**Background**

Research and teaching laboratories need to feed liquids slowly and evenly for hours, or to fill and empty a syringe on command. We want a benchtop syringe pump with one channel, a keypad, a display and mains power. We expect to sell about 400 a year.

**Goals**

- Deliver the whole of a 200 mL syringe in one run, in steps of 5 µL or finer, at up to 180 mL a minute.
- Push the plunger with 250 N, and withdraw against a full vacuum (1 bar).
- Hold the plunger where it is when the power fails.
- Let the user bring the drive up to any plunger by hand in seconds, with no more than 20 N on any release.
- Hold barrels from 15 to 47 mm in diameter.
- Protect a glass syringe from being driven onto its end, even if the wrong size was typed.
- Let the user type bore, volume and rate at the front, and read them there.

**Constraints**

- The 200 mL syringe: bore 45 mm, outside 47 mm, barrel 159 mm long. Its flange is 54 x 64 mm and 3.5 mm thick. The plunger's disc is 50 mm across and 3.5 mm thick.
- At most 320 mm long, 230 mm deep and 220 mm high with that syringe clamped, not counting the syringe's own overhang or the mains plug.
- At most 4.5 kg without the syringe.
- Saline and solvents get spilled on it, and it is wiped with alcohol. Nothing electric may lie under an opening in the top.
- Mains of 100 to 240 V AC through an IEC 60320 C14 inlet, switched, fused and earthed. A 9-pin D-sub socket links several pumps to one computer.
- Parts and assembly at about 500 euros a pump, with no more than 5,000 euros of tooling in all.

## Design

The syringe sets most of the numbers. A 45 mm bore has 1,590 mm² of area, so 200 mL takes 125.8 mm of travel and 180 mL a minute is 113 mm a minute. Full vacuum pulls with 0.1 MPa x 1,590 mm² = 159 N. A step of 5 µL is 3.1 µm of plunger.

**Turning 3 µm into a drive**

The drive must stay put without power. A ball screw would run back, so I use a plain screw of 1 mm lead. At its pitch diameter of 7.37 mm the lead angle is 2.5 degrees, far below the friction angle of steel on brass.

A 200-step motor straight on that screw moves 5 µm a step, or 8 µL, which is too coarse. A 16 to 32 tooth belt halves it to 2.5 µm, or 4 µL. The top rate then needs 226 rpm, an easy speed for a stepper.

The belt also settles where the motor goes. In line with the screw, a thin end bearing of 10 mm, 176 mm between the blocks, a 65 mm syringe holder, a 54 mm motor with encoder and about 20 mm of coupling add up to 325 mm. Even with the travel cut to 126 mm, that fills the limit before any cover, and it leaves the motor out among the spills. I hang it under the deck instead, with the belt rising through a slot into a hollow end block. The case is then 280 mm long.

**Letting go of the screw**

At full speed the pusher needs over a minute to cross, so the user must be able to free it. A brass half nut lies across the screw in the pusher. Its threaded bore is overlapped by a 10 mm plain bore, so thread remains on one side only, and a spring holds that thread on the screw. Pushing the button 2 mm brings the plain bore round the screw. The spring (0.8 mm wire, 7 mm outside, six working coils) has a rate of 2.8 N/mm. It gives 10 N as fitted and 16 N pressed.

The flanks slope only 5 degrees, so thrust cannot lift the nut. It still pushes the screw sideways with about 30 N, which would bow the 6.6 mm core by 0.2 mm over its 180 mm span. A bronze bush riding on the crests beside the nut prevents that.

**Pushing above the rods**

The syringe has to lie above the drive, so the pusher is loaded off its guides. Its top edge, where a large disc bears, is 33 mm above the two 6 mm rods. The bushes' centres are 19 mm apart, so each end carries 33/19 of the thrust. With friction of 0.11, 250 N at the plunger becomes 250 x (1 + 2 x 0.11 x 33/19) = 345 N at the screw. Each rod sees 250 x 33 / 2 = 4,125 N mm over 21 mm³, about 195 MPa, and hardened 420 yields above 1,000.

Torque at the screw, with thread friction of 0.15, is 345 x (0.16 + 0.55) = 245 N mm, or 123 at the motor. Half its holding torque is 210. The belt's working pull is 245 / 10.2 = 24 N.

A ball rail would drag less, but two ground shafts with lined bushes cost a fraction of it, and the motor has torque to spare.

The barrel's flange bears on the holder, and the screw pulls back on a 626 bearing in the same block, so most of the thrust closes there and the thin deck is spared. In delivery the bearing's outer ring pulls on a 1.5 mm plate held by two M4 screws. Half of 345 N acts 5.3 mm from each screw, over 5.3 mm³ beside its hole: about 170 MPa. At the driver's limit it is 194, near soft 304's 205, and clamping the bearing, 0.1 mm proud, adds more, so a plate of hardened 420 must be worked out. The small bearing at the pulley end floats and takes belt pull only.

**Holding any syringe, both ways**

A V of 120 degrees centres the barrel. A 90 degree V would lift the largest barrel another 6 mm and lengthen the lever. Two knobs draw a roof-shaped bar down on top. For withdrawal, a slotted plate on the pusher catches the plunger's disc and a second one on the holder catches the flange. Both are bent from 420 and hardened, since 159 N stresses them beyond what soft 304 bears without setting.

Two collars on the front rod are the mechanical stops that protect glass. With the collars set wide apart, the pusher travels 131 mm.

**A case without moulds**

The tooling budget rules out a moulded or cast housing. Lip, sloped panel, deck and back are one laser-cut 304 blank with three bends. Two sides are welded in, and a flat base is screwed on. The sheet is 1.52 mm thick. The case then weighs about 1.9 kg, and 2 mm sheet would add 0.6 kg and use up the mass limit. Stainless takes the alcohol.

The end block, holder, pusher and clamp bar are milled from 6061 and anodised, with the rod and bearing bores of each block cut in one set-up. The lead screw is turned from 303 with a ground bearing seat. Collars, knobs and dial are turned. The keypad is a formed polyester film over a thin board with 17 dome switches.

I buy the motor, belt, pulleys, shafts, bearings, bushes, 24 V supply, display, dial encoder, inlet, port and feet.

**Putting it together**

Sides and studs are welded to the shell, which is then brushed. The drive is built on the bench: screw and 626 into the holder, then rods, flange bracket, right collar, pusher with its nut held in, left collar, end bearing, and the end block with pulley and belt. It goes onto the deck as one unit, screwed from below. Motor bracket and motor follow, and the belt is tensioned in the bracket's slots. Then come keypad, display, dial, inlet, port and earth leads, the base with supply and control board, and last the retainer, knobs and clamp bar.

**Check against the brief**

- Whole syringe in one run: the travel is enough, 131 mm or 208 mL. Met if the plunger of the empty syringe stands 8.5 to 14 mm out of its barrel, which the buyer is to be asked.
- Step: met, 4 µL for a full motor step.
- 180 mL a minute: met by calculation, at 226 rpm.
- 250 N: met for the motor, 123 of 210 N mm. The belt's 24 N is close to the roughly 26 N it should carry steadily, and is 27 at the driver's limit, so it must be wider, and long runs at full thrust are to be tested.
- Full vacuum: met for the retainer, at most 159 x 20 / 10 = 320 MPa. The flange bracket sees up to 159 x 80 / 4 / 5.2 = 610, and the sharp root of its V must be rounded. Only the knobs' friction holds the slotted tabs, and the flange bracket may bow by about a millimetre, so their grip and the volumes drawn under hard vacuum are to be tested.
- Holding without power: met, 2.5 degree lead angle against 8.5 of friction.
- Release under 20 N: met at rest, 16 N, and the freed pusher slides by hand. Missed under thrust: I estimate about 85 N at full thrust, until the motor backs off. Before the user frees the nut, the control must, at the press of a key, run the motor back until the thrust is gone; after a power cut this waits for the mains, a miss until the screw can be turned by hand.
- Barrels from 15 to 47 mm: met. The bar meets the holder at 16.5 mm, and thinner barrels need it turned over. The V's flanks meet 10.5 mm below the holder's top, so a 15 mm barrel stands 7.5 / cos 30° + 7.5 - 10.5 = 5.7 mm above it, and the bar's ridge presses it down.
- Glass protected: collars provided, and the motor's encoder ends a stall. Their grip is to be tested.
- Typing and reading at the front: provided. The keys will be stiff, perhaps 4 to 5 N, because the film is 0.3 mm thick, so a thinner one must be tried.
- Size: met, 280 mm long, 205 mm deep over the flange bracket's rear knob and 190 mm high over the clamp knobs.
- Mass: about 3.9 of 4.5 kg estimated, to be weighed.
- Spills: nothing electric lies under the deck's holes. The deck and the dial's hole have no gaskets, so a pour test is due. The blocks must be bedded in sealant, the end bearing sealed and the dial's bush given a ring, as saline could reach the mains. Saline can pit 303 and 420, and acetone attacks the polycarbonate pane: a salt test and a glass pane are needed.
- Mains: switch, fuse and earth are there, but a supply for 100 to 240 V is still to be specified. Port: the socket is provided, and linking several pumps is to be tested.
- Cost: parts, assembly and tooling are still to be costed, the keypad's forming die among them. The folded case, plain bushes and bought drive parts serve it.

Some other weak spots stay open. The largest disc is pushed below its centre, and may tilt the piston, which is to be tested. Reversal loses the nut's 0.03 mm of play, 48 µL, plus the bearing's own, which the control must take up. The driver's current limits the force only roughly, to about 280 N at the plunger, since thread friction varies. On a 13 mm bore that makes 2.1 MPa and can burst the syringe, so the control must lower the limit to suit the bore, typed and confirmed; how far is to be tested. Even with the right collar set against the flange bracket, the pusher stops 8.5 mm short of the barrel's flange, so a syringe whose plunger stands out less than that is not emptied fully.

Not yet in the model, and needed before release: the seals, the hardened bearing plate, the wider belt, the rounded root of the flange bracket's V, the glass pane, the supply for 100 to 240 V, a way to turn the screw by hand, the force limit by bore, the take-up of play and the motor's run-back.

design.py (build123d, millimetres) builds the pieces and their assembly, and ends with product, the parts list, where each made piece names the folder of its shop programs. Its other words: bodies: what moves as one, the first standing still; joins: how the copies of a body hold; joints: a tree, each at 0 in the pose drawn; stops: copies that meet at the end of a range; couples: gears, screws, belts and cables; springs: their two ends; cables: drawn only; order: each copy with the way it comes from, and how far; show: about six seconds of the product at work; in_place: wound, tied or threaded where it sits; yearly: how many are made in a year; spec: the ratings, loads, sizes and flows of such a product. Part 1 of 2:

FILE: design.py
"""Benchtop syringe pump: a stepper motor turns a lead screw through a belt, and a half nut carries the pusher along two rods."""

from math import asin, cos, pi, radians, sin, tan

from build123d import *


# Sheet
SHEET, BEND_R, HARD_BEND_R = 1.52, 1.52, 2.3  # inner radii in 304 and in 420
BEND_OUT = BEND_R + SHEET
CLEAR_M3, CLEAR_M4, CLINCH_HOLE = 3.4, 4.5, 4.2

# Case
CASE_L, CASE_D, CASE_H, LIP_H, SLOPE = 280, 187, 83.5, 17.5, 34
SLOPE_RUN = (CASE_H - LIP_H) / tan(radians(SLOPE))
FOOT_H = 8
CASE_Z = FOOT_H + SHEET
DECK_Z = CASE_Z + CASE_H
WELD_GAP, FLANGE_W, FLANGE_HOLE_X, FLANGE_HOLES_Y = 0.1, 14, 9, (25, 95, 165)  # the sides' flanges carry the base
BASE_INSET_X, BASE_INSET_Y = 3, 1
BASE_SCREWS = [(x, y) for x in (FLANGE_HOLE_X, CASE_L - FLANGE_HOLE_X) for y in FLANGE_HOLES_Y]
FEET = [(x, y) for x in (28, CASE_L - 28) for y in (24, CASE_D - 14)]
VENT_W, VENT_L, VENT_PITCH, VENTS, BACK_VENTS_AT, BASE_VENTS_AT = 3, 28, 8, 8, (50, 50), (240, 140)

# Panel: x along the case, y up the slope from the lip, z out of the face
PANEL_IN_CASE = Location((0, 0, LIP_H), (SLOPE, 0, 0))
PANEL = Pos(0, 0, CASE_Z) * PANEL_IN_CASE
OVERLAY_L, OVERLAY_TOP, OVERLAY_SIDE, OVERLAY_LOW, OVERLAY_R = 250, 97.5, 26, 15, (4, 9)
KEYPAD_T, FILM, EMBOSS = 0.8, 0.3, 0.9  # board and film are laminated, and stuck to the panel
WINDOW_AT, WINDOW, PANE, PANE_PLAY = (64.5, 56), (70.5, 37), (78, 45), 0.5
KEY, KEY_R = 13, 3
KEY_ROWS = [77.5 - 15.4 * row for row in range(4)]
KEY_COLUMNS = [124 + 18.3 * column for column in range(3)]
WIDE_KEY_X, WIDE_KEY_L, WIDE_KEY_ARC, WIDE_SWITCH_X, JOG_KEYS_X = 174, 32, 29.5, 185, (181, 197.5)
SQUARE_KEYS = [(x, y) for y in KEY_ROWS for x in KEY_COLUMNS] + [(x, KEY_ROWS[3]) for x in JOG_KEYS_X]
KEYS = SQUARE_KEYS + [(WIDE_SWITCH_X, y) for y in KEY_ROWS[:3]]
DIAL_AT, DIAL_D, DIAL_H, DIAL_Z, DIAL_CHAMFER = (224, 55.5), 38, 11.5, 1.6, 0.6
DIAL_BORE, DIAL_BORE_L, DIAL_SCREW_Z, DIAL_RECESS = 6, 10.3, 6.4, (13, 2.5)
TICK_FROM, TICK_TO, TICK_W, TICK_DEEP = 13.5, 17.5, 0.8, 0.3

# Under and behind the overlay
STUD_FLANGE, PCB, PCB_HOLE = 1, 1.6, 3.2
PANEL_WINDOW, BEZEL_H, DISPLAY_POST_D, DISPLAY_POST_L = (72, 39), 7.6, 5, 8
DISPLAY_Z = -(SHEET + DISPLAY_POST_L)
DISPLAY_HOLES = [(x, y) for x in (-44, 44) for y in (-32.5, 32.5)]  # M2.5 screws float 0.35 in them
DISPLAY_POSTS = [(WINDOW_AT[0] + x, WINDOW_AT[1] + y) for x, y in DISPLAY_HOLES]
SWITCH_H, SWITCH_TRAVEL = 0.8, 0.25  # switches and film stand on the same face, which leaves 0.1 under each key
ENCODER_H, ENCODER_PINS, ENCODER_HOLE, ENCODER_NUT_ROOM = 6.5, [(x, -7.5) for x in (-2.5, 0, 2.5)], 7.2, 18  # M7 x 0.75 bush
KEYPAD_PLUG, KEYPAD_SLOT = (228, 85), (22, 10)

# On the base and in the back wall, with nothing electric under a hole of the deck
CONTROL_AT, CONTROL, CONTROL_HOLES, STANDOFF_L = (150, 143), (100, 76), (90, 66), 8
CONTROL_SCREWS = [(CONTROL_AT[0] + i * CONTROL_HOLES[0] / 2, CONTROL_AT[1] + j * CONTROL_HOLES[1] / 2) for i in (-1, 1) for j in (-1, 1)]
PLUGS = {"supply": (-34, 32), "motor": (-44, 14), "keypad": (10, -32), "display": (-36, -32), "port": (26, 32), "dial": (32, -22), "encoder": (-44, -8)}  # pin 1 of each
PLUG_PITCH = 2.5
SUPPLY_AT, SUPPLY_HOLES = (160, 74), (-27.5, 27.5)
INLET_AT, INLET_CUT = (180, 58), (47.5, 27.5)  # IEC 60320 C14 with fuse and switch
PORT_AT, PORT_CUT, PORT_HOLES = (105, 58), (20.5, 11.4), (-12.5, 12.5)  # 9-pin D-sub to IEC 60807-3, mounted from inside
EARTH_AT = (138, 55)

# Drive: heights are above the deck
AXIS_Y, AXIS_H = 142.5, 12
AXIS_Z = DECK_Z + AXIS_H
BLOCK_W = 80
ROD_D, ROD_PLAY, ROD_CHAMFER, ROD_Y, ROD_SEAT = 6, 0.02, 0.5, (-29, 29), 12
END_X, END_L, END_H, END_R = 6, 24, 25, 3
POCKET_X, POCKET_L, POCKET_W, POCKET_H, POCKET_R = 2, 16, 33, 23.8, 5  # room for the pulley
END_SCREWS = [(12, -21), (12, 21)]
HOLDER_X, HOLDER_L, HOLDER_H, HOLDER_R = 206, 65, 35, 4
HOLDER_SCREWS = [(x, y) for x in (26, 55) for y in (-21, 21)]
VEE_SLOPE, VEE_H, VEE_ROOT = 30, 24.5, 4.8  # a round root
TAP_DRILL_M4, TAP_DEEP, DRILL_DEEP = 3.3, 12, 15
ROD_L = HOLDER_X - END_X - END_L + 2 * ROD_SEAT - 1

# Lead screw and bearings
SMALL_BEARING, PRESS_FIT = (6, 13, 5), 0.004  # the 686 is pressed on a ground k5 seat of the screw and floats in a plain bore: it takes the belt's pull only
SEAT_RELIEF_D, SEAT_RELIEF_L = 5.6, 0.8  # clears the wheel's corner and the 686's edge at the shoulder
BIG_BEARING, BIG_LIP_D, NUT_ROOM = (6, 19, 6), 15.875, 20  # the 626 is clamped by both rings, and takes the thrust both ways
RECESS, RECESS_DEEP, BEARING_PROUD = (41, 21), 4, 0.1
BEARING_PLATE, BEARING_SCREWS_Y = (40, 20), (-14, 14)
BIG_BEARING_X = RECESS_DEEP - BEARING_PROUD
# Modified square thread: the spring seats its flanks without play, they are too steep to lift the nut, and bevelled crests lead it in
SCREW_D, SCREW_ROOT, PITCH_D, LEAD, FLANK, LEAD_IN, SCREW_CREST = 7.94, 6.6, 7.37, 1, 5, 60, 0.15
JOURNAL_D, JOURNAL_PLAY, SCREW_CHAMFER = 6, 0.02, 0.6
SCREW_X, SCREW_FLAT_L, SCREW_FLAT, SCREW_TAIL_L = 10.5, 6, 0.5, 9
THREAD_END, RUN_OUT_D, RUN_OUT_L = 180.5, 6.5, 3  # beyond it the bar stays whole, as the 626's shoulder
SCREW_SHOULDERS = (END_X + END_L - SCREW_X, HOLDER_X + BIG_BEARING_X - SCREW_X)
SCREW_L = SCREW_SHOULDERS[1] + BIG_BEARING[2] + SCREW_TAIL_L

# Belt and motor
BELT_PITCH, BELT_W, BELT_T, MOTOR_TEETH, SCREW_TEETH, BELT_CENTRES = 2, 6, 0.63, 16, 32, 54.76
PULLEY_HUB_L, PULLEY_FACE, PULLEY_FLANGE = 6, 7, 1  # only the motor's has flanges: the belt slips off the other, and past the screw's end
BELT_X = SCREW_X + PULLEY_HUB_L + PULLEY_FACE / 2
BELT_SLOT_X, BELT_SLOT = 16.5, (15, 26)  # it also lets a key reach the pulley's set screw
MOTOR_X, MOTOR_Z, MOTOR_HOLES, MOTOR_PILOT, TENSION = 32, AXIS_Z - BELT_CENTRES, 31, 22.5, 3  # NEMA 17
MOUNT_W, MOUNT_H, MOUNT_FLANGE = 56, 66, 27

# Pusher and half nut
PUSHER_X, PUSHER_L, PUSHER_W, PUSHER_H, PUSHER_R, PUSHER_LIFT = 37.5, 25, 72, 44, 5, 1
PUSHER_TOP = DECK_Z + PUSHER_LIFT + PUSHER_H
BUSH_BORE, BUSH_D, BUSH_L, BUSH_TIGHT = 6.01, 8, 6, 0.04  # the bushes are sold oversize
SCREW_BUSH = (8, 10)  # rides on the crests beside the half nut, so that the screw cannot bow out of mesh
REBATE, REBATE_Y, REBATE_R = 2.5, 25, 6.35  # room for the retainer's bend
NUT_D, NUT_PLAY, BUTTON_D, BUTTON_L, BUTTON_CHAMFER = 12, 0.03, 13, 5, 0.8
NUT_FRONT, NUT_BACK, RELEASE = 43.5, 19.5, 2  # from the lead screw's axis
NUT_CORE, NUT_ROOT, NUT_CREST, RELIEF_D = 6.8, 8.14, 0.05, 10
ROD_SLOT_W, SPRING_SEAT_D, SPRING_SEAT_L = 6.4, 7.8, 12
SPRING_D, SPRING_WIRE, SPRING_L = 7, 0.8, SPRING_SEAT_L + RELEASE
STROKE, THRUST = 131, 280  # 390 N at the screw with the bushes' drag; the driver's current limits it, and the motor's encoder ends a stall
COLLAR_D, COLLAR_L, COLLAR_CHAMFER, COLLAR_SLIT, COLLAR_TURN = 20, 7, 0.3, 0.6, 20
COLLAR_SCREW_AT, COLLAR_SEAT, COLLAR_SCREW_HOLES = 6.5, 2.5, (2.5, 2.7, 4.763)  # thread, clearance, counterbore

# Syringe of 200 mL
BARREL_D, BARREL_BORE, BARREL_L, BARREL_FLANGE_T, DISC_D, DISC_T = 47, 45, 159, 3.5, 50, 3.5
PLUNGER_L, PISTON_L = 155, 12.5
TICK_PITCH = 10000 / (pi * BARREL_BORE ** 2 / 4)  # 10 mL
VEE_RISE = BARREL_D / 2 / cos(radians(VEE_SLOPE))
SYRINGE_Z = DECK_Z + VEE_H + VEE_RISE

# Retainers, clamp and knobs
DRIVE_HOLES, SLIDE = [(ROD_Y[0], 7.5), (0, 10), (ROD_Y[1], 7.5)], 3  # y and size of the ways for rods and lead screw
RETAINER_T, RETAINER_BEND_R, RETAINER_W, RETAINER_SHOULDER, RETAINER_TAB_L, RETAINER_TAB_W = 2.28, 3.42, 86, 24, 27, 62
RETAINER_WINDOW, RETAINER_WINDOW_L, RETAINER_SILL, RETAINER_R, RETAINER_GAPS = 50.5, 8, 39.5, 2, (1, 5)  # least and widest gap
RETAINER_WAYS = [(ROD_Y[0], COLLAR_D + 2), *DRIVE_HOLES[1:]]  # the collar passes through and meets the pusher itself
RETAINER_CATCH, RETAINER_SLOPE = 1.2, 40  # its V is higher and steeper than the holder's: stems pass and discs are caught
BRACKET_TAB_L, BRACKET_TAB_H, BRACKET_PLAY, BRACKET_KNOB = 31.5, 13, 0.4, (12, 23.5)
BAR_W, BAR_T, BAR_VEE, BAR_PEAK, BAR_ROOT = 20, 6, 8.5, 14.5, 5
BAR_Z = SYRINGE_Z + VEE_RISE - BAR_VEE
POST_X, POST_Y, POST_L, POST_IN, KNOB_STUD_L = 28, (-32, 32), 65, 10, 20
KNOB_D, KNOB_H, KNOB_RIM, KNOB_FOOT_D, KNOB_CUP_D, KNOB_CUP_H, KNOB_CHAMFER = 17, 20.5, 5, 10, 12, 5, 0.6
KNOB_WAIST, KNOB_NECK, KNOB_SWELL = (4.5, 4.5), (5.6, 10.5), (7.5, 13)
FLUTES, FLUTE_D, FLUTE_DEEP = 10, 4.763, 0.7
BRACKET_SEATS = [Location((BRACKET_KNOB[0], side * BLOCK_W / 2, BRACKET_KNOB[1]), (-90 * side, 0, 0)) for side in (-1, 1)]

UP, DOWN = (Align.CENTER, Align.CENTER, Align.MIN), (Align.CENTER, Align.CENTER, Align.MAX)


def blind_hole(d=4, thread=TAP_DEEP, drill_d=TAP_DRILL_M4, drill=DRILL_DEEP):
    """A tapped hole that goes down from z = 0."""
    with BuildPart(mode=Mode.PRIVATE) as hole:
        Cylinder(d / 2, thread, align=DOWN)
        Cylinder(drill_d / 2, drill, align=DOWN)
    return hole.part


def vee(apex, slope=VEE_SLOPE, reach=30):
    """The corners of a V that opens upward from its apex."""
    rise = apex + reach * tan(radians(slope))
    return (0, apex), (reach, rise), (-reach, rise)


def case_profile(inset):
    """The case seen from its side, inset from the outer skin."""
    with BuildSketch(mode=Mode.PRIVATE) as profile:
        Polygon((inset, 0), (CASE_D - inset, 0), (CASE_D - inset, CASE_H - inset), (SLOPE_RUN + inset * tan(radians(SLOPE / 2)), CASE_H - inset),
                (inset, LIP_H - inset * tan(radians(45 - SLOPE / 2))), align=None)
        fillet(profile.vertices().sort_by(Axis.Y)[2:], BEND_OUT - inset)
    return profile.sketch


def angle_section(x, y, r=BEND_R, t=SHEET):
    """Sheet bent square: the outer corner is the origin, and the legs reach to x and to y."""
    with BuildSketch(mode=Mode.PRIVATE) as section:
        tx, ty = t * x / abs(x), t * y / abs(y)
        Polygon(*[(0, 0), (x, 0), (x, ty), (tx, ty), (tx, y), (0, y)][::1 if x * y > 0 else -1], align=None)
        fillet(section.vertices().sort_by_distance((0, 0))[0], r + t)
        fillet(section.vertices().sort_by_distance((tx, ty))[0], r)
    return section.sketch


def d_shape(width, height):
    with BuildSketch(mode=Mode.PRIVATE) as shape:
        Trapezoid(width, height, 80)
        fillet(shape.vertices(), 2)
    return shape.sketch


def make_shell():
    with BuildPart() as shell:
        with BuildSketch(Plane.YZ):
            add(case_profile(0))
            add(case_profile(SHEET), mode=Mode.SUBTRACT)
        extrude(amount=CASE_L)
        with BuildSketch(Plane(PANEL_IN_CASE)):  # under the overlay
            with Locations(WINDOW_AT):
                RectangleRounded(*PANEL_WINDOW, 2)
            with Locations(KEYPAD_PLUG):
                RectangleRounded(*KEYPAD_SLOT, 2)
            with Locations(DIAL_AT):
                Circle(ENCODER_HOLE / 2)
        extrude(amount=-SHEET, mode=Mode.SUBTRACT)
        with BuildSketch(Plane.XY.offset(CASE_H)):  # under the blocks
            with Locations(*[(END_X + x, AXIS_Y + y) for x, y in END_SCREWS], *[(HOLDER_X + x, AXIS_Y + y) for x, y in HOLDER_SCREWS]):
                Circle(CLEAR_M4 / 2)
            with Locations((BELT_SLOT_X, AXIS_Y)):
                RectangleRounded(*BELT_SLOT, 2)
        extrude(amount=-SHEET, mode=Mode.SUBTRACT)
        with BuildSketch(Plane.XZ.offset(-CASE_D)):  # the back wall
            with Locations(INLET_AT):
                RectangleRounded(*INLET_CUT, 1.5)
            with Locations(PORT_AT):
                add(d_shape(*PORT_CUT), rotation=180)
                with Locations(*[(x, 0) for x in PORT_HOLES]):
                    Circle(PCB_HOLE / 2)
            with Locations(BACK_VENTS_AT), GridLocations(VENT_PITCH, 0, VENTS, 1):
                SlotOverall(VENT_L, VENT_W, rotation=90)
        extrude(amount=SHEET, mode=Mode.SUBTRACT)
    return shell.part


def make_left_side():
    inset = SHEET + WELD_GAP
    with BuildPart() as side:
        with BuildSketch(Plane.YZ):
            add(case_profile(inset))
            Rectangle(2 * CASE_D, 2 * BEND_OUT, mode=Mode.SUBTRACT)
        extrude(amount=SHEET)
        with BuildSketch(Plane.XZ.offset(-inset)):
            add(angle_section(FLANGE_W, 2 * BEND_OUT))
        extrude(amount=2 * inset - CASE_D)
        with Locations(*[(FLANGE_HOLE_X, y, SHEET) for y in FLANGE_HOLES_Y]):
            Hole(CLINCH_HOLE / 2, SHEET)
    return side.part


def make_right_side():
    return mirror(make_left_side(), Plane.YZ)


def make_base():
    with BuildPart() as base:
        with BuildSketch():
            with Locations((CASE_L / 2, CASE_D / 2)):
                RectangleRounded(CASE_L - 2 * BASE_INSET_X, CASE_D - 2 * BASE_INSET_Y, 3)
            with Locations(*BASE_SCREWS, *[(SUPPLY_AT[0] + x, SUPPLY_AT[1]) for x in SUPPLY_HOLES]):
                Circle(CLEAR_M3 / 2, mode=Mode.SUBTRACT)
            with Locations(*FEET, *CONTROL_SCREWS):
                Circle(CLINCH_HOLE / 2, mode=Mode.SUBTRACT)
            with Locations(BASE_VENTS_AT), GridLocations(VENT_PITCH, 0, VENTS, 1):
                SlotOverall(VENT_L, VENT_W, rotation=90, mode=Mode.SUBTRACT)
        extrude(amount=SHEET)
    return base.part


def make_motor_mount():
    """The origin lies under the deck, in the motor's face. The slots tension the belt."""
    drop = MOTOR_Z - (DECK_Z - SHEET)
    with BuildPart() as mount:
        with BuildSketch(Plane.XZ):
            add(angle_section(-MOUNT_FLANGE, -MOUNT_H))
        extrude(amount=MOUNT_W / 2, both=True)
        with BuildSketch(Plane.YZ):
            with Locations((0, drop)):
                SlotCenterToCenter(TENSION, MOTOR_PILOT, rotation=90)
                with GridLocations(MOTOR_HOLES, MOTOR_HOLES, 2, 2):
                    SlotCenterToCenter(TENSION, CLEAR_M3, rotation=90)
        extrude(amount=-SHEET, mode=Mode.SUBTRACT)
        with BuildSketch():
            with Locations((BELT_SLOT_X - MOTOR_X, 0)):
                RectangleRounded(*BELT_SLOT, 2)
            with Locations(*[(END_X + x - MOTOR_X, y) for x, y in END_SCREWS]):
                Circle(CLEAR_M4 / 2)
        extrude(amount=-SHEET, mode=Mode.SUBTRACT)
    return mount.part


def make_end_block():
    with BuildPart() as block:
        Box(END_L, BLOCK_W, END_H, align=(Align.MIN, Align.CENTER, Align.MIN))
        fillet(block.edges().filter_by(Axis.X).group_by(Axis.Z)[-1], END_R)
        with BuildSketch(), Locations((POCKET_X + POCKET_L / 2, 0)):
            RectangleRounded(POCKET_L, POCKET_W, POCKET_R)
        extrude(amount=POCKET_H, mode=Mode.SUBTRACT)
        with Locations(Plane.YZ.offset(END_L)):
            with Locations((0, AXIS_H)):
                Hole(SMALL_BEARING[1] / 2, END_L / 2)
            with Locations(*[(y, AXIS_H) for y in ROD_Y]):
                Hole(ROD_D / 2, ROD_SEAT)
        with Locations(*[Location((x, y, 0), (180, 0, 0)) for x, y in END_SCREWS]):
            add(blind_hole(), mode=Mode.SUBTRACT)
        with Locations(*[Location((END_L - ROD_SEAT / 2, y, 0), (180, 0, 0)) for y in ROD_Y]):  # set screws of the rods
            Hole(2, AXIS_H)
    return block.part


def make_holder():
    with BuildPart() as holder:
        with BuildSketch(Plane.YZ) as section:
            Rectangle(BLOCK_W, HOLDER_H, align=(Align.CENTER, Align.MIN))
            fillet(section.vertices().group_by(Axis.Y)[-1], HOLDER_R)
            Polygon(*vee(VEE_H), align=None, mode=Mode.SUBTRACT)
            fillet(section.vertices().sort_by_distance((0, VEE_H))[0], VEE_ROOT)
        extrude(amount=HOLDER_L)
        with Locations(Location((0, 0, AXIS_H), (0, -90, 0))):
            CounterBoreHole(BIG_LIP_D / 2, BIG_BEARING[1] / 2, BIG_BEARING_X + BIG_BEARING[2], NUT_ROOM)
            with Locations(*[(0, y) for y in ROD_Y]):
                Hole(ROD_D / 2, ROD_SEAT)
            with Locations(*[(0, y, -RECESS_DEEP) for y in BEARING_SCREWS_Y]):
                add(blind_hole(), mode=Mode.SUBTRACT)
        with BuildSketch(Plane.YZ), Locations((0, AXIS_H)):  # the bearing plate lies sunk
            SlotOverall(*RECESS)
        extrude(amount=RECESS_DEEP, mode=Mode.SUBTRACT)
        with Locations(*[Location((x, y, 0), (180, 0, 0)) for x, y in HOLDER_SCREWS], *[Pos(POST_X, y, HOLDER_H) for y in POST_Y],
                       *BRACKET_SEATS):
            add(blind_hole(), mode=Mode.SUBTRACT)
        with Locations(*[Location((ROD_SEAT / 2, y, 0), (180, 0, 0)) for y in ROD_Y]):  # set screws of the rods
            Hole(2, AXIS_H)
    return holder.part


def make_bearing_plate():
    with BuildPart() as plate:
        with BuildSketch():
            SlotOverall(*BEARING_PLATE, rotation=90)
            Circle(BIG_LIP_D / 2, mode=Mode.SUBTRACT)
            with Locations(*[(0, y) for y in BEARING_SCREWS_Y]):
                Circle(CLEAR_M4 / 2, mode=Mode.SUBTRACT)
        extrude(amount=SHEET)
    return plate.part


def make_pusher():
    """The origin lies on the lead screw's axis, in the middle of the block."""
    with BuildPart() as pusher:
        with Locations((0, 0, PUSHER_LIFT - AXIS_H)):
            Box(PUSHER_L, PUSHER_W, PUSHER_H, align=UP)
        fillet(pusher.edges().filter_by(Axis.X).group_by(Axis.Z)[-1], PUSHER_R)
        with BuildSketch(Plane.YZ.offset(PUSHER_L / 2)):
            with Locations(*[(side * 2 * REBATE_Y, PUSHER_TOP - AXIS_Z - REBATE + REBATE_R) for side in (-1, 1)]):
                SlotCenterToCenter(2 * REBATE_Y, 2 * REBATE_R)
        extrude(amount=-REBATE, mode=Mode.SUBTRACT)
        with Locations(Plane.YZ):
            Hole(SCREW_BUSH[1] / 2)
            with Locations(*[(y, 0) for y in ROD_Y]):
                Hole(BUSH_D / 2)
        with Locations(Plane.XZ.offset(PUSHER_W / 2)):
            Hole(NUT_D / 2, PUSHER_W / 2 + NUT_BACK + RELEASE)
        with Locations((0, 0, PUSHER_TOP - AXIS_Z)):
            add(blind_hole(), mode=Mode.SUBTRACT)
    return pusher.part


def groove_width(d, crest_d):
    """Of a thread's groove between its flanks, at diameter d."""
    return LEAD / 2 + (d - PITCH_D) * tan(radians(FLANK)) * (1 if crest_d > PITCH_D else -1)

def thread_groove(root_d, crest_d, crest_flat):
    """One turn of a right-handed groove about z, from +x at z = 0."""
    out, mouth = 1 if crest_d > root_d else -1, LEAD - crest_flat
    knee_d = crest_d - out * (mouth - groove_width(crest_d, crest_d)) / (tan(radians(LEAD_IN)) - tan(radians(FLANK)))
    side = [(root_d, groove_width(root_d, crest_d)), (knee_d, groove_width(knee_d, crest_d)), (crest_d + out * 0.01, mouth), (crest_d + out * 0.4, mouth)]
    with BuildPart(mode=Mode.PRIVATE) as groove:
        with BuildSketch(Plane.XZ):
            Polygon(*[(d / 2, -out * w / 2) for d, w in side], *[(d / 2, out * w / 2) for d, w in side[::-1]], align=None)
        sweep(path=Helix(LEAD, LEAD, PITCH_D / 2), is_frenet=True)
    return groove.part


def make_half_nut():
    """The button points to +z and the lead screw runs along x. The front rod, in its slot, keeps the nut in the pusher."""
    with BuildPart() as nut:
        with Locations((0, 0, -NUT_BACK)):
            Cylinder((NUT_D - NUT_PLAY) / 2, NUT_BACK + NUT_FRONT, align=UP)
        with Locations((0, 0, NUT_FRONT)):
            Cylinder(BUTTON_D / 2, BUTTON_L, align=DOWN)
        chamfer(nut.edges().group_by(Axis.Z)[0] + nut.edges().group_by(Axis.Z)[-1], BUTTON_CHAMFER)
        with Locations((0, 0, -NUT_BACK)):
            Cylinder(SPRING_SEAT_D / 2, SPRING_SEAT_L, align=UP, mode=Mode.SUBTRACT)
        with BuildSketch(Plane.YZ):  # the plain bore leaves thread on the far side only
            Circle(NUT_CORE / 2)
            with Locations((0, RELEASE)):
                Circle(RELIEF_D / 2)
            with Locations((0, ROD_Y[1] + RELEASE / 2)):
                SlotCenterToCenter(RELEASE, ROD_SLOT_W, rotation=90)
        extrude(amount=NUT_D, both=True, mode=Mode.SUBTRACT)
        with Locations(*[Plane((k * LEAD, 0, 0), (0, -1, 0), (1, 0, 0)) for k in range(-7, 7)]):
            add(thread_groove(NUT_ROOT, NUT_CORE, NUT_CREST), mode=Mode.SUBTRACT)
    return nut.part


def make_lead_screw():
    with BuildPart() as screw:  # M6 on the tail
        Cylinder((JOURNAL_D - JOURNAL_PLAY) / 2, SCREW_L, align=UP)
        chamfer(screw.edges().filter_by(GeomType.CIRCLE), SCREW_CHAMFER)
        with Locations((0, 0, SCREW_SHOULDERS[0])):
            Cylinder((JOURNAL_D + PRESS_FIT) / 2, SMALL_BEARING[2], align=DOWN)
            Cylinder(SCREW_D / 2, SEAT_RELIEF_L, align=DOWN, mode=Mode.SUBTRACT)
            Cylinder(SEAT_RELIEF_D / 2, SEAT_RELIEF_L, align=DOWN)
            Cylinder(SCREW_D / 2, THREAD_END - SCREW_SHOULDERS[0], align=UP)
        with Locations((0, 0, THREAD_END)):
            Cylinder(RUN_OUT_D / 2, RUN_OUT_L, align=UP)
        with Locations((JOURNAL_D / 2 - SCREW_FLAT, 0, 0)):  # for the pulley's set screw
            Box(JOURNAL_D, JOURNAL_D, SCREW_FLAT_L, align=(Align.MIN, Align.CENTER, Align.MIN), mode=Mode.SUBTRACT)
        with Locations(*[(0, 0, k * LEAD) for k in range(int(SCREW_SHOULDERS[0] / LEAD) - 1, int(THREAD_END / LEAD) + 2)]):
            add(thread_groove(SCREW_ROOT, SCREW_D, SCREW_CREST), mode=Mode.SUBTRACT)
        with Locations((0, 0, SCREW_SHOULDERS[1])):
            Cylinder(SCREW_D / 2, SCREW_SHOULDERS[1] - THREAD_END - RUN_OUT_L, align=DOWN)
    return screw.part


def make_stop_collar():
    """On the x axis. The slit opens to -y, and an M2.5 screw at 1 N m draws it shut; it is fitted with the head upward."""
    with BuildPart() as collar:
        with BuildSketch(Plane.YZ):
            Circle(COLLAR_D / 2)
            Circle(ROD_D / 2, mode=Mode.SUBTRACT)
        extrude(amount=COLLAR_L / 2, both=True)
        chamfer(collar.edges().filter_by(GeomType.CIRCLE).group_by(SortBy.RADIUS)[-1], COLLAR_CHAMFER)
        with Locations((0, -COLLAR_SCREW_AT, 0)):
            Box(COLLAR_L, COLLAR_D / 2, COLLAR_SLIT, mode=Mode.SUBTRACT)
            Cylinder(COLLAR_SCREW_HOLES[0] / 2, COLLAR_D, align=UP, mode=Mode.SUBTRACT)
            with Locations(Location((0, 0, -COLLAR_D / 2), (180, 0, 0))):
                CounterBoreHole(COLLAR_SCREW_HOLES[1] / 2, COLLAR_SCREW_HOLES[2] / 2, COLLAR_D / 2 - COLLAR_SEAT, COLLAR_D / 2)
    return collar.part


def make_plunger_retainer():
    """The origin is the outer corner of the bend. The plunger's disc drops through the window, behind the V."""
    low, bend = PUSHER_H + RETAINER_T, RETAINER_BEND_R + RETAINER_T
    deck, knob_x = -low - PUSHER_LIFT, -(RETAINER_T + PUSHER_L / 2)
    with BuildPart() as retainer:
        with BuildSketch(Plane.XZ):
            add(angle_section(-RETAINER_TAB_L, -low, RETAINER_BEND_R, RETAINER_T))
        extrude(amount=RETAINER_TAB_W / 2, both=True)
        fillet(retainer.edges().filter_by(Axis.Z).group_by(Axis.X)[0], 6)
        with BuildSketch(Plane.YZ) as plate:
            edge = [(RETAINER_W / 2, -low), (RETAINER_W / 2, deck + RETAINER_SHOULDER), (RETAINER_TAB_W / 2, -bend - 1)]
            Polygon(*edge, *[(-y, z) for y, z in edge[::-1]], align=None)
            fillet(plate.vertices().group_by(Axis.Y)[1], 10)
        extrude(amount=-RETAINER_T)
        with BuildSketch(Plane.YZ) as window:
            with Locations((0, deck + RETAINER_SILL)):
                RectangleRounded(RETAINER_WINDOW, PUSHER_H, RETAINER_R, align=(Align.CENTER, Align.MIN))
            apex = deck + VEE_H + RETAINER_CATCH
            Polygon(*vee(apex, RETAINER_SLOPE, 20), align=None)
            fillet(window.vertices().sort_by_distance((0, apex))[0], 1)
            for y, width in RETAINER_WAYS:
                with Locations((y, deck + AXIS_H / 2)):
                    SlotCenterToCenter(AXIS_H, width, rotation=90)
        extrude(amount=-RETAINER_WINDOW_L, mode=Mode.SUBTRACT)
        fillet(retainer.edges().filter_by(Axis.Z).filter_by_position(Axis.X, -RETAINER_WINDOW_L - 0.1, -RETAINER_WINDOW_L + 0.1), RETAINER_R)
        with BuildSketch():
            SlotArc(Edge.make_line(*[(knob_x - gap, 0) for gap in RETAINER_GAPS]), CLEAR_M4)
        extrude(amount=-RETAINER_T, mode=Mode.SUBTRACT)
    return retainer.part


def make_flange_bracket():
    """The origin lies on the deck, in the plate's outer face. The knobs spring its two tabs onto the holder's sides."""
    knob_x, inside = SHEET + BARREL_FLANGE_T + BRACKET_KNOB[0], (BLOCK_W + BRACKET_PLAY) / 2
    with BuildPart() as bracket:
        with BuildSketch(Plane.XY.offset(BRACKET_KNOB[1])), Locations((0, -inside - SHEET)):
            add(angle_section(SHEET + BRACKET_TAB_L, 2 * BEND_OUT, HARD_BEND_R))
        extrude(amount=BRACKET_TAB_H / 2, both=True)
        fillet(bracket.edges().filter_by(Axis.Y).group_by(Axis.X)[-1], 2)
        with BuildSketch(Plane.XZ.offset(inside)):
            SlotArc(Edge.make_line((knob_x - BARREL_FLANGE_T - 1, BRACKET_KNOB[1]), (knob_x + SLIDE, BRACKET_KNOB[1])), CLEAR_M4)
        extrude(amount=SHEET, mode=Mode.SUBTRACT)
        mirror(about=Plane.XZ)  # the rear tab and its knob
        with BuildSketch(Plane.YZ) as plate:
            with Locations((0, PUSHER_LIFT)):
                Rectangle(2 * (inside - HARD_BEND_R), HOLDER_H - PUSHER_LIFT, align=(Align.CENTER, Align.MIN))
            fillet(plate.vertices().group_by(Axis.Y)[-1], HOLDER_R)
            Polygon(*vee(VEE_H), align=None, mode=Mode.SUBTRACT)
            for y, d in DRIVE_HOLES:
                with Locations((y, AXIS_H)):
                    Circle(d / 2, mode=Mode.SUBTRACT)
        extrude(amount=SHEET)
    return bracket.part


def make_clamp_bar():
    run = 1 / tan(radians(VEE_SLOPE))
    roof, seat = (BAR_PEAK - BAR_T) * run, BAR_VEE * run
    with BuildPart() as bar:
        with BuildSketch(Plane.YZ) as section:
            Rectangle(BLOCK_W, BAR_T, align=(Align.CENTER, Align.MIN))
            Polygon((-roof, BAR_T), (roof, BAR_T), (0, BAR_PEAK), align=None)
            Polygon((-seat, 0), (seat, 0), (0, BAR_VEE), align=None, mode=Mode.SUBTRACT)
            fillet([section.vertices().sort_by_distance(p)[0] for p in ((-roof, BAR_T), (0, BAR_VEE), (roof, BAR_T))], BAR_ROOT)
        extrude(amount=BAR_W / 2, both=True)
        with Locations(*[(0, y) for y in POST_Y]):
            Hole(CLEAR_M4 / 2)
    return bar.part


def knob_outline():
    """The knob's flank, from its foot to its top."""
    r = KNOB_D / 2
    with BuildLine(mode=Mode.PRIVATE) as outline:
        ThreePointArc((KNOB_FOOT_D / 2, 0), KNOB_WAIST, KNOB_NECK)
        ThreePointArc(KNOB_NECK, KNOB_SWELL, (r, KNOB_H - KNOB_RIM))
        Polyline((r, KNOB_H - KNOB_RIM), (r, KNOB_H - KNOB_CHAMFER), (r - KNOB_CHAMFER, KNOB_H))
    return outline.line


def make_knob():
    with BuildPart() as knob:
        with BuildSketch(Plane.XZ):
            with BuildLine():
                add(knob_outline())
                Polyline((KNOB_D / 2 - KNOB_CHAMFER, KNOB_H), (0, KNOB_H), (0, 0), (KNOB_FOOT_D / 2, 0))
            make_face()
        revolve()
        with Locations((0, 0, KNOB_H)):
            CounterBoreHole(2, KNOB_CUP_D / 2, KNOB_CUP_H, KNOB_H)  # M4
        with PolarLocations((KNOB_D + FLUTE_D) / 2 - FLUTE_DEEP, FLUTES):
            Hole(FLUTE_D / 2)
    return knob.part


def make_dial():
    with BuildPart() as dial:  # the rim is knurled
        Cylinder(DIAL_D / 2, DIAL_H, align=UP)
        chamfer(dial.edges().filter_by(GeomType.CIRCLE), DIAL_CHAMFER)
        with Locations(Rot(180, 0, 0)):
            CounterBoreHole(DIAL_BORE / 2, DIAL_RECESS[0] / 2, DIAL_RECESS[1], DIAL_BORE_L)
        with Locations(Location((DIAL_D / 2, 0, DIAL_SCREW_Z), (0, 90, 0))):  # M4 set screw
            Hole(2, DIAL_D / 2)
        with BuildSketch(Plane.XY.offset(DIAL_H)):
            SlotArc(Edge.make_line((TICK_FROM, 0), (TICK_TO, 0)), TICK_W)
        extrude(amount=-TICK_DEEP, mode=Mode.SUBTRACT)
    return dial.part


def overlay_outline(window=WINDOW):
    left, right = (CASE_L - OVERLAY_L) / 2, (CASE_L + OVERLAY_L) / 2
    with BuildSketch(mode=Mode.PRIVATE) as outline:
        with BuildLine():
            Polyline((right, OVERLAY_SIDE), (right, OVERLAY_TOP), (left, OVERLAY_TOP), (left, OVERLAY_SIDE))
            ThreePointArc((left, OVERLAY_SIDE), (CASE_L / 2, OVERLAY_LOW), (right, OVERLAY_SIDE))
        make_face()
        fillet(outline.vertices().group_by(Axis.Y)[-1], OVERLAY_R[0])
        fillet(outline.vertices().group_by(Axis.Y)[0], OVERLAY_R[1])
        with Locations(WINDOW_AT):  # the clear field is a pane of its own
            RectangleRounded(*window, 1, mode=Mode.SUBTRACT)
        with Locations(DIAL_AT):
            Circle(ENCODER_NUT_ROOM / 2, mode=Mode.SUBTRACT)
    return outline.sketch


def key_bosses(z):
    """The embossed keys, standing on height z. The three wide ones curve round the dial."""
    with BuildPart(mode=Mode.PRIVATE) as bosses:
        with BuildSketch(Plane.XY.offset(z)) as keys:
            with Locations(*[(WIDE_KEY_X + WIDE_KEY_L / 2, y) for y in KEY_ROWS[:3]]):
                Rectangle(WIDE_KEY_L, KEY)
            with Locations(DIAL_AT):
                Circle(WIDE_KEY_ARC, mode=Mode.SUBTRACT)
            fillet(keys.vertices().filter_by(lambda v: any(abs(abs(v.Y - y) - KEY / 2) < 0.01 for y in KEY_ROWS)), KEY_R / 2)
            with Locations(*SQUARE_KEYS):
                RectangleRounded(KEY, KEY, KEY_R)
        extrude(amount=EMBOSS, taper=45)
    return bosses.part


def make_overlay():
    with BuildPart() as overlay:
        extrude(overlay_outline(), FILM)
        add(key_bosses(FILM))
        add(key_bosses(0), mode=Mode.SUBTRACT)
    return overlay.part


def make_pane():
    with BuildPart() as pane:  # it lies on the panel, in the keypad board's window
        with BuildSketch():
            RectangleRounded(*PANE, 2)
        extrude(amount=KEYPAD_T)
    return pane.part


def make_keypad_board():
    with BuildPart() as board:
        extrude(overlay_outline([size + PANE_PLAY for size in PANE]), KEYPAD_T)
    return board.part


def make_control_board():
    with BuildPart() as board:
        with BuildSketch():
            RectangleRounded(*CONTROL, 2)
            with GridLocations(*CONTROL_HOLES, 2, 2):
                Circle(PCB_HOLE / 2, mode=Mode.SUBTRACT)
        extrude(amount=PCB)
    return board.part


def make_nut_spring():
    return make_ring(SPRING_D - 2 * SPRING_WIRE, SPRING_D, SPRING_L)


# Bought parts: their outsides, each in its main material
CAP_HEADS = {2.5: (4.5, 2.5, 2), 3: (5.5, 3, 2.5), 4: (7, 4, 3)}  # head diameter, height, key
BUTTON_HEADS = {2.5: (4.7, 1.4, 1.5), 3: (5.7, 1.65, 2), 4: (7.6, 2.2, 2.5)}
NUTS = {3: (5.5, 2.4), 4: (7, 3.2), 6: (10, 5.2), 7: (10, 2)}  # across flats, height


def make_ring(bore, outside, length):
    with BuildPart() as ring:
        Cylinder(outside / 2, length, align=UP)
        Hole(bore / 2)
    return ring.part


def make_rod(d, length):
    with BuildPart() as rod:
        Cylinder(d / 2, length, align=DOWN)
    return rod.part


def make_guide_rod():
    with BuildPart() as rod:
        Cylinder((ROD_D - ROD_PLAY) / 2, ROD_L, align=UP)
        chamfer(rod.edges().filter_by(GeomType.CIRCLE), ROD_CHAMFER)
    return rod.part


def make_screw(d, length, heads=CAP_HEADS):
    across, high, key = heads[d]
    with BuildPart() as screw:
        Cylinder(d / 2, length, align=DOWN)
        Cylinder(across / 2, high, align=UP)
        with BuildSketch(Plane.XY.offset(high)):
            RegularPolygon(key / 2, 6, major_radius=False)
        extrude(amount=-high / 2, mode=Mode.SUBTRACT)
    return screw.part


def make_nut(d):
    with BuildPart() as nut:
        with BuildSketch():
            RegularPolygon(NUTS[d][0] / 2, 6, major_radius=False)
            Circle(d / 2, mode=Mode.SUBTRACT)
        extrude(amount=NUTS[d][1])
    return nut.part


def make_bolt(d, length, head):
    with BuildPart() as bolt:
        with BuildSketch():
            RegularPolygon(NUTS[d][0] / 2, 6, major_radius=False)
        extrude(amount=head)
        Cylinder(d / 2, length, align=DOWN)
    return bolt.part


def make_lock_nut():
    with BuildPart() as nut:
        add(make_nut(6))
        Cylinder(9 / 2, 7, align=UP)
        Hole(3)
    return nut.part


def make_clinch_nut():
    with BuildPart() as nut:
        Cylinder(6.3 / 2, 1.5, align=UP)
        Cylinder(CLINCH_HOLE / 2, 0.9, align=DOWN)
        Hole(1.5)
    return nut.part


def make_weld_stud(d, length):
    with BuildPart() as stud:
        Cylinder((d + 1.5) / 2, STUD_FLANGE, align=UP)
        Cylinder(d / 2, length, align=UP)
    return stud.part


def make_display_post():
    with BuildPart() as post:
        add(make_weld_stud(DISPLAY_POST_D, DISPLAY_POST_L))
        with Locations((0, 0, DISPLAY_POST_L)):
            Hole(2.5 / 2, 5)
    return post.part


def make_jack_screw():
    with BuildPart() as screw:
        with BuildSketch():
            RegularPolygon(4.75 / 2, 6, major_radius=False)
            Circle(1.4, mode=Mode.SUBTRACT)
        extrude(amount=4.8)
        Cylinder(2, 1, align=UP)
        Cylinder(1.5, 7, align=DOWN)
    return screw.part


def make_foot():
    with BuildPart() as foot:
        Cone(12.5 / 2, 15 / 2, FOOT_H, align=UP)
        with Locations(Rot(180, 0, 0)):
            CounterBoreHole(3.3 / 2, 6.8 / 2, FOOT_H - 2.2, FOOT_H)
    return foot.part


def pulley_radius(teeth):
    return teeth * BELT_PITCH / (2 * pi) - 0.254


def make_pulley(teeth, bore, hub, flange=0):
    """With flanges of that thickness, as wide as the hub."""
    with BuildPart() as pulley:
        with BuildSketch(Plane.XY.offset(PULLEY_HUB_L + flange)):
            Circle(pulley_radius(teeth))
            with PolarLocations(pulley_radius(teeth) - 0.15, teeth):
                Circle(0.6, mode=Mode.SUBTRACT)
        extrude(amount=PULLEY_FACE)
        Cylinder(hub / 2, PULLEY_HUB_L + flange, align=UP)
        if flange:
            with Locations((0, 0, PULLEY_HUB_L + flange + PULLEY_FACE)):
                Cylinder(hub / 2, flange, align=UP)
        Hole(bore / 2)
        with Locations(Location((hub / 2, 0, PULLEY_HUB_L / 2), (0, 90, 0))):  # M3 set screw
            Hole(1.5, hub / 2)
    return pulley.part


def make_belt():
    """Round the screw's pulley at the origin and the motor's on +x; the teeth are left out"""
    with BuildPart() as belt:
        with BuildSketch():
            for more, mode in ((BELT_T, Mode.ADD), (0, Mode.SUBTRACT)):
                big, small = pulley_radius(SCREW_TEETH) + more, pulley_radius(MOTOR_TEETH) + more
                lean = asin((big - small) / BELT_CENTRES)
                (ax, ay), (bx, by) = (big * sin(lean), big * cos(lean)), (BELT_CENTRES + small * sin(lean), small * cos(lean))
                with BuildLine():
                    ThreePointArc((ax, ay), (-big, 0), (ax, -ay))
                    Line((ax, -ay), (bx, -by))
                    ThreePointArc((bx, -by), (BELT_CENTRES + small, 0), (bx, by))
                    Line((bx, by), (ax, ay))
                make_face(mode=mode)
        extrude(amount=BELT_W / 2, both=True)
    return belt.part


def make_motor():
    with BuildPart() as motor:
        Box(42.3, 42.3, 40, align=DOWN)
        chamfer(motor.edges().filter_by(Axis.Z), 4.5)
        with GridLocations(MOTOR_HOLES, MOTOR_HOLES, 2, 2):
            Hole(1.5, 4.5)
        Cylinder(11, 2, align=UP)
        Cylinder(2.6, 14, mode=Mode.SUBTRACT)
        with Locations((0, -21, -35)):  # where the four leads leave
            Box(8, 6, 4)
        with Locations((0, 0, -40)):  # the encoder's cover, and its socket
            Cylinder(15, 14, align=DOWN)
            Box(14, 20, 14, align=(Align.CENTER, Align.MAX, Align.MAX))
    return motor.part


def make_flat_shaft(d, start, end, flat, flat_l):
    with BuildPart() as shaft:
        with Locations((0, 0, start)):
            Cylinder(d / 2, end - start, align=UP)
        with Locations((flat - d / 2, 0, end)):
            Box(d, d, flat_l, align=(Align.MIN, Align.CENTER, Align.MAX), mode=Mode.SUBTRACT)
    return shaft.part


def make_encoder():
    """The origin lies in the face that seats behind the panel."""
    with BuildPart() as encoder:
        Box(12, 13.2, ENCODER_H, align=DOWN)
        Cylinder(3.5, 5, align=UP)
        with Locations((0, 0, 5)):
            Hole(3.03, 8)
        with Locations(*[(x, y, -ENCODER_H) for x, y in ENCODER_PINS]):
            Box(0.8, 0.4, 3.5, align=DOWN)
            Box(0.8, 2.4, 0.5, align=UP)
    return encoder.part


def make_key_switch():
    with BuildPart() as switch:
        Box(5.2, 5.2, 0.55, align=UP)
        with GridLocations(0, 3.7, 1, 2):  # terminals
            Box(6.4, 0.5, 0.2, align=UP)
        with Locations((0, 0, 0.55)):
            Hole(2, 0.45)
    return switch.part


def make_display():
    with BuildPart() as display:
        Box(93, 70, PCB, align=DOWN)
        with Locations(*DISPLAY_HOLES):
            Hole(PCB_HOLE / 2)
        Box(83, 50, BEZEL_H, align=UP)
        Box(72, 40, BEZEL_H, align=UP, mode=Mode.SUBTRACT)
        with Locations((-12, 32.5, -PCB)):  # pin header
            Box(50.8, 2.5, 8, align=DOWN)
    return display.part


def make_screen():
    with BuildPart() as screen:
        Box(72, 40, 7.3, align=UP)
    return screen.part


SUPPLY_TERMINALS = {name: (32, -18.7 + 7.62 * k, 17.5) for k, name in enumerate(("L", "N", "earth", "minus", "plus"))}
INLET_TABS = {"L": (15.5, -7, -32), "N": (15.5, 7, -32), "earth": (11.5, 0, -32),
              "L in": (-10.5, -4, -32), "N in": (-10.5, 4, -32), "L out": (-17.5, -4, -32), "N out": (-17.5, 4, -32)}

DRAWER_AT, DRAWER, FUSE = (-1, 0, 4), (7, 23, 12), (5.2, 20)

def make_supply():
    with BuildPart() as supply:
        Box(78, 51, 15, align=UP)
        with Locations((-7, 0)):
            Box(64, 51, 28, align=UP)
        with Locations((-7, 0, 28)), GridLocations(8, 8, 6, 4):
            Hole(2.5, 1)
        with Locations(*SUPPLY_TERMINALS.values()):
            Cylinder(2.7, 2.5, align=DOWN)
        with Locations(*[(x, 0) for x in SUPPLY_HOLES]):
            Cylinder(1.5, 3, align=UP, mode=Mode.SUBTRACT)
    return supply.part


def make_inlet():
    with BuildPart() as inlet:
        with BuildSketch():
            RectangleRounded(51.5, 31, 2)
        extrude(amount=3)
        with BuildSketch():
            RectangleRounded(INLET_CUT[0] - 0.4, INLET_CUT[1] - 0.4, 2.3)
        extrude(amount=-24)
        with BuildSketch(Plane.XY.offset(3)), Locations((13.5, 0)):
            Polygon((8.3, -12.3), (8.3, 12.3), (-3.3, 12.3), (-8.3, 7.3), (-8.3, -7.3), (-3.3, -12.3), align=None)
        extrude(amount=-16.5, mode=Mode.SUBTRACT)
        with Locations(*[(*INLET_TABS[pin][:2], -13.5) for pin in ("L", "N", "earth")]):
            Box(4, 2, 15, align=UP)
        with Locations(*INLET_TABS.values()):
            Box(4.8, 0.8, 8, align=UP)
        with Locations((-14, 0, 3)):  # the rocker's well
            Box(13, 19.2, 18, mode=Mode.SUBTRACT)
        with Locations(DRAWER_AT):
            Box(DRAWER[0] + 0.2, DRAWER[1] + 0.2, DRAWER[2], align=DOWN, mode=Mode.SUBTRACT)
        with BuildSketch(Plane.YZ):  # snaps
            edge = INLET_CUT[1] / 2
            Polygon((edge - 0.5, -8.5), (edge + 0.7, -SHEET - 0.1), (edge - 0.5, -SHEET - 0.1), align=None)
            mirror(about=Plane.YZ)
        extrude(amount=4, both=True)
    return inlet.part


def make_fuse_drawer():
    with BuildPart() as drawer:
        Box(*DRAWER, align=DOWN)
        with Locations((0, 0, -DRAWER[2] / 2)):
            Box(FUSE[0] + 0.1, FUSE[1] + 0.4, FUSE[0] + 0.1, mode=Mode.SUBTRACT)
            Box(DRAWER[0], FUSE[1] + 0.4, FUSE[0] + 0.1, align=(Align.MIN, Align.CENTER, Align.CENTER), mode=Mode.SUBTRACT)
    return drawer.part


def make_rocker():
    with BuildPart() as rocker:
        with BuildSketch(Plane.YZ):
            Polygon((-8.2, -3), (8.2, -3), (8.8, 3.2), (0, 1.8), (-8.8, 3.2), align=None)
        extrude(amount=6.3, both=True)
    return rocker.part


def make_port():
    with BuildPart() as port:
        with BuildSketch():
            RectangleRounded(30.8, 12.5, 1)
        extrude(amount=-1)
        with Locations(*[(x, 0) for x in PORT_HOLES]):  # clinched nuts
            Cylinder(2.4, 3.5, align=DOWN)
            Hole(1.5)
        extrude(d_shape(17, 8), 6)
        extrude(d_shape(19.3, 10.7), -7)
        with Locations(*[(1.385 * k, 1.42 * (-1) ** (k + 1), 6) for k in range(-4, 5)]):
            Hole(0.55, 5)
    return port.part


def make_ring_terminal():
    with BuildPart() as terminal:
        with BuildSketch():
            Circle(4)
            Rectangle(8, 2.8, align=(Align.MIN, Align.CENTER))
            Circle(4.3 / 2, mode=Mode.SUBTRACT)
        extrude(amount=0.75)
        with BuildSketch(Plane.YZ.offset(7)), Locations((0, 1.65)):
            Circle(4.3 / 2)
        extrude(amount=10)
    return terminal.part


def make_barrel():
    """On the x axis from the back of its flange, with a catheter tip and a tick for each 10 mL."""
    r, bore = BARREL_D / 2, BARREL_BORE / 2
    with BuildPart() as barrel:
        with BuildSketch():
            Polygon((0, bore), (BARREL_L, bore), (BARREL_L + 7, 2.5), (BARREL_L + 37, 1.5), (BARREL_L + 37, 2.5), (BARREL_L + 8.5, 4.2), (BARREL_L + 2.5, r), (0, r), align=None)
        revolve(axis=Axis.X)
        fillet(barrel.edges().filter_by(GeomType.CIRCLE).filter_by(lambda e: abs(e.radius - r) < 0.01).sort_by(Axis.X)[-1], 3)
        with BuildSketch(Plane.YZ):
            Ellipse(27, 32)
            Circle(bore, mode=Mode.SUBTRACT)
        extrude(amount=BARREL_FLANGE_T)
        for every, arc in ((1, 30), (5, 60)):
            with BuildSketch(Plane.XY.rotated((20 - arc / 2, 0, 0))), Locations(*[(BARREL_L - TICK_PITCH * k, r) for k in range(0, 21, every)]):
                Rectangle(0.5, 0.5)
            revolve(axis=Axis.X, revolution_arc=arc, mode=Mode.SUBTRACT)
    return barrel.part


def make_plunger():
    """On the x axis from the back of its disc: a cross of ribs, necked at the disc."""
    with BuildPart() as plunger:
        for plane in (Plane.XY, Plane.XZ):
            with BuildSketch(plane):
                Polygon((0, -15), (14, -15), (24, -21.5), (PLUNGER_L, -21.5), (PLUNGER_L, 21.5), (24, 21.5), (14, 15), (0, 15), align=None)
            extrude(amount=0.8, both=True)
        for x, d in ((0, DISC_D), (48, 26), (94, 26), (PLUNGER_L - DISC_T, BARREL_BORE - 1)):
            with BuildSketch(Plane.YZ.offset(x)):
                Circle(d / 2)
            extrude(amount=DISC_T)
    return plunger.part


def make_piston():
    with BuildPart() as piston:
        Cylinder(BARREL_BORE / 2 - 1, PISTON_L, align=UP)
        with Locations((0, 0, 0), (0, 0, PISTON_L - 3)):  # sealing lips
            Cylinder(BARREL_BORE / 2, 3, align=UP)
    return piston.part


# Places
FLIP = Rot(180, 0, 0)
PUSHER_AT = Pos(PUSHER_X + PUSHER_L / 2, AXIS_Y, AXIS_Z)
END_AT, HOLDER_AT = Pos(END_X, AXIS_Y, DECK_Z), Pos(HOLDER_X, AXIS_Y, DECK_Z)
PLUNGER_X = PUSHER_X + PUSHER_L
RETAINER_X = PLUNGER_X + DISC_T + RETAINER_T
COLLARS = [Location((x, AXIS_Y + ROD_Y[0], AXIS_Z), (COLLAR_TURN, 180, 0)) for x in (PUSHER_X - COLLAR_L / 2, PLUNGER_X + STROKE + COLLAR_L / 2)]
KNOBS = [*[Pos(HOLDER_X + POST_X, AXIS_Y + y, BAR_Z + BAR_T) for y in POST_Y], Pos(PUSHER_X + PUSHER_L / 2, AXIS_Y, PUSHER_TOP + RETAINER_T),
         *[HOLDER_AT * seat * Pos(0, 0, SHEET + play) for seat, play in zip(BRACKET_SEATS, (0, BRACKET_PLAY))]]
MOTOR_AT = Location((MOTOR_X, AXIS_Y, MOTOR_Z), (0, -90, 0))
MOTOR_PULLEY_AT = Location((SCREW_X - PULLEY_FLANGE, AXIS_Y, MOTOR_Z), (0, 90, 0)) * Rot(0, 0, 180)
SUPPLY = Pos(*SUPPLY_AT, CASE_Z)
CONTROL_Z = FOOT_H + STANDOFF_L
DIAL, ENCODER_AT, DISPLAY_AT = PANEL * Pos(*DIAL_AT, DIAL_Z), PANEL * Pos(*DIAL_AT, -SHEET), PANEL * Pos(*WINDOW_AT, DISPLAY_Z)


def on_axis(x, y=0):
    return Location((x, AXIS_Y + y, AXIS_Z), (0, 90, 0))


def on_back(at):
    return Location((at[0], CASE_D, CASE_Z + at[1]), (-90, 0, 0))


PORT = on_back(PORT_AT) * Pos(0, 0, -SHEET)
EARTH = on_back(EARTH_AT) * Pos(0, 0, -SHEET) * FLIP
EARTH_RINGS = [EARTH * Location((0, 0, STUD_FLANGE + NUTS[4][1] + 4.85 * k), (0, 0, 90 - 180 * k)) for k in range(2)]  # each between two nuts

if __name__ == "__main__":
    knob, collar, rod, foot = make_knob(), make_stop_collar(), make_guide_rod(), make_foot()
    clinch_nut, switch = make_clinch_nut(), make_key_switch()
    assembly = Compound(children=[
        Pos(0, 0, CASE_Z) * make_shell(),  # Shell-1
        Pos(0, 0, CASE_Z) * make_left_side(),  # Left side-1
        Pos(CASE_L, 0, CASE_Z) * make_right_side(),  # Right side-1
        Pos(0, 0, FOOT_H) * make_base(),  # Base-1
        *[Pos(*at, CASE_Z + SHEET) * clinch_nut for at in BASE_SCREWS],  # Clinch nut
        *[Pos(*at, CASE_Z) * clinch_nut for at in FEET],  # Clinch nut
        *[Pos(*at, FOOT_H) * FLIP * make_screw(3, 6, BUTTON_HEADS) for at in BASE_SCREWS],  # Base screw
        *[Pos(*at, 0) * foot for at in FEET],  # Foot
        *[Pos(*at, FOOT_H - 2.2) * FLIP * make_screw(3, 6, BUTTON_HEADS) for at in FEET],  # Foot screw
        END_AT * make_end_block(),  # End block-1
        HOLDER_AT * make_holder(),  # Holder-1
        *[END_AT * Pos(*at, -2 * SHEET) * FLIP * make_screw(4, 12) for at in END_SCREWS],  # Block screw
        *[HOLDER_AT * Pos(*at, -SHEET) * FLIP * make_screw(4, 12) for at in HOLDER_SCREWS],  # Block screw
        *[on_axis(END_X + END_L - ROD_SEAT + 0.5, y) * rod for y in ROD_Y],  # Guide rod
        *[Pos(x, AXIS_Y + y, AXIS_Z - (ROD_D - ROD_PLAY) / 2 - 8) * FLIP * make_rod(4, 8) for x in (END_X + END_L - ROD_SEAT / 2, HOLDER_X + ROD_SEAT / 2) for y in ROD_Y],  # Rod set screw
        on_axis(SCREW_X) * make_lead_screw(),  # Lead screw-1
        on_axis(END_X + END_L - SMALL_BEARING[2]) * make_ring(JOURNAL_D, 8.2, SMALL_BEARING[2]),  # End bearing inner-1
        on_axis(END_X + END_L - SMALL_BEARING[2]) * make_ring(8.3, *SMALL_BEARING[1:]),  # End bearing outer-1
        on_axis(HOLDER_X + BIG_BEARING_X) * make_ring(JOURNAL_D, 10.2, BIG_BEARING[2]),  # Thrust bearing inner-1
        on_axis(HOLDER_X + BIG_BEARING_X) * make_ring(10.3, *BIG_BEARING[1:]),  # Thrust bearing outer-1
        on_axis(HOLDER_X + BIG_BEARING_X - SHEET) * make_bearing_plate(),  # Bearing plate-1
        *[on_axis(HOLDER_X + BIG_BEARING_X - SHEET, y) * FLIP * make_screw(4, 10, BUTTON_HEADS) for y in BEARING_SCREWS_Y],  # Bearing screw
        on_axis(HOLDER_X + BIG_BEARING_X + BIG_BEARING[2]) * make_lock_nut(),  # Lock nut-1
        on_axis(SCREW_X) * make_pulley(SCREW_TEETH, JOURNAL_D, 16),  # Screw pulley-1
        MOTOR_PULLEY_AT * make_pulley(MOTOR_TEETH, 5, 13, PULLEY_FLANGE),  # Motor pulley-1
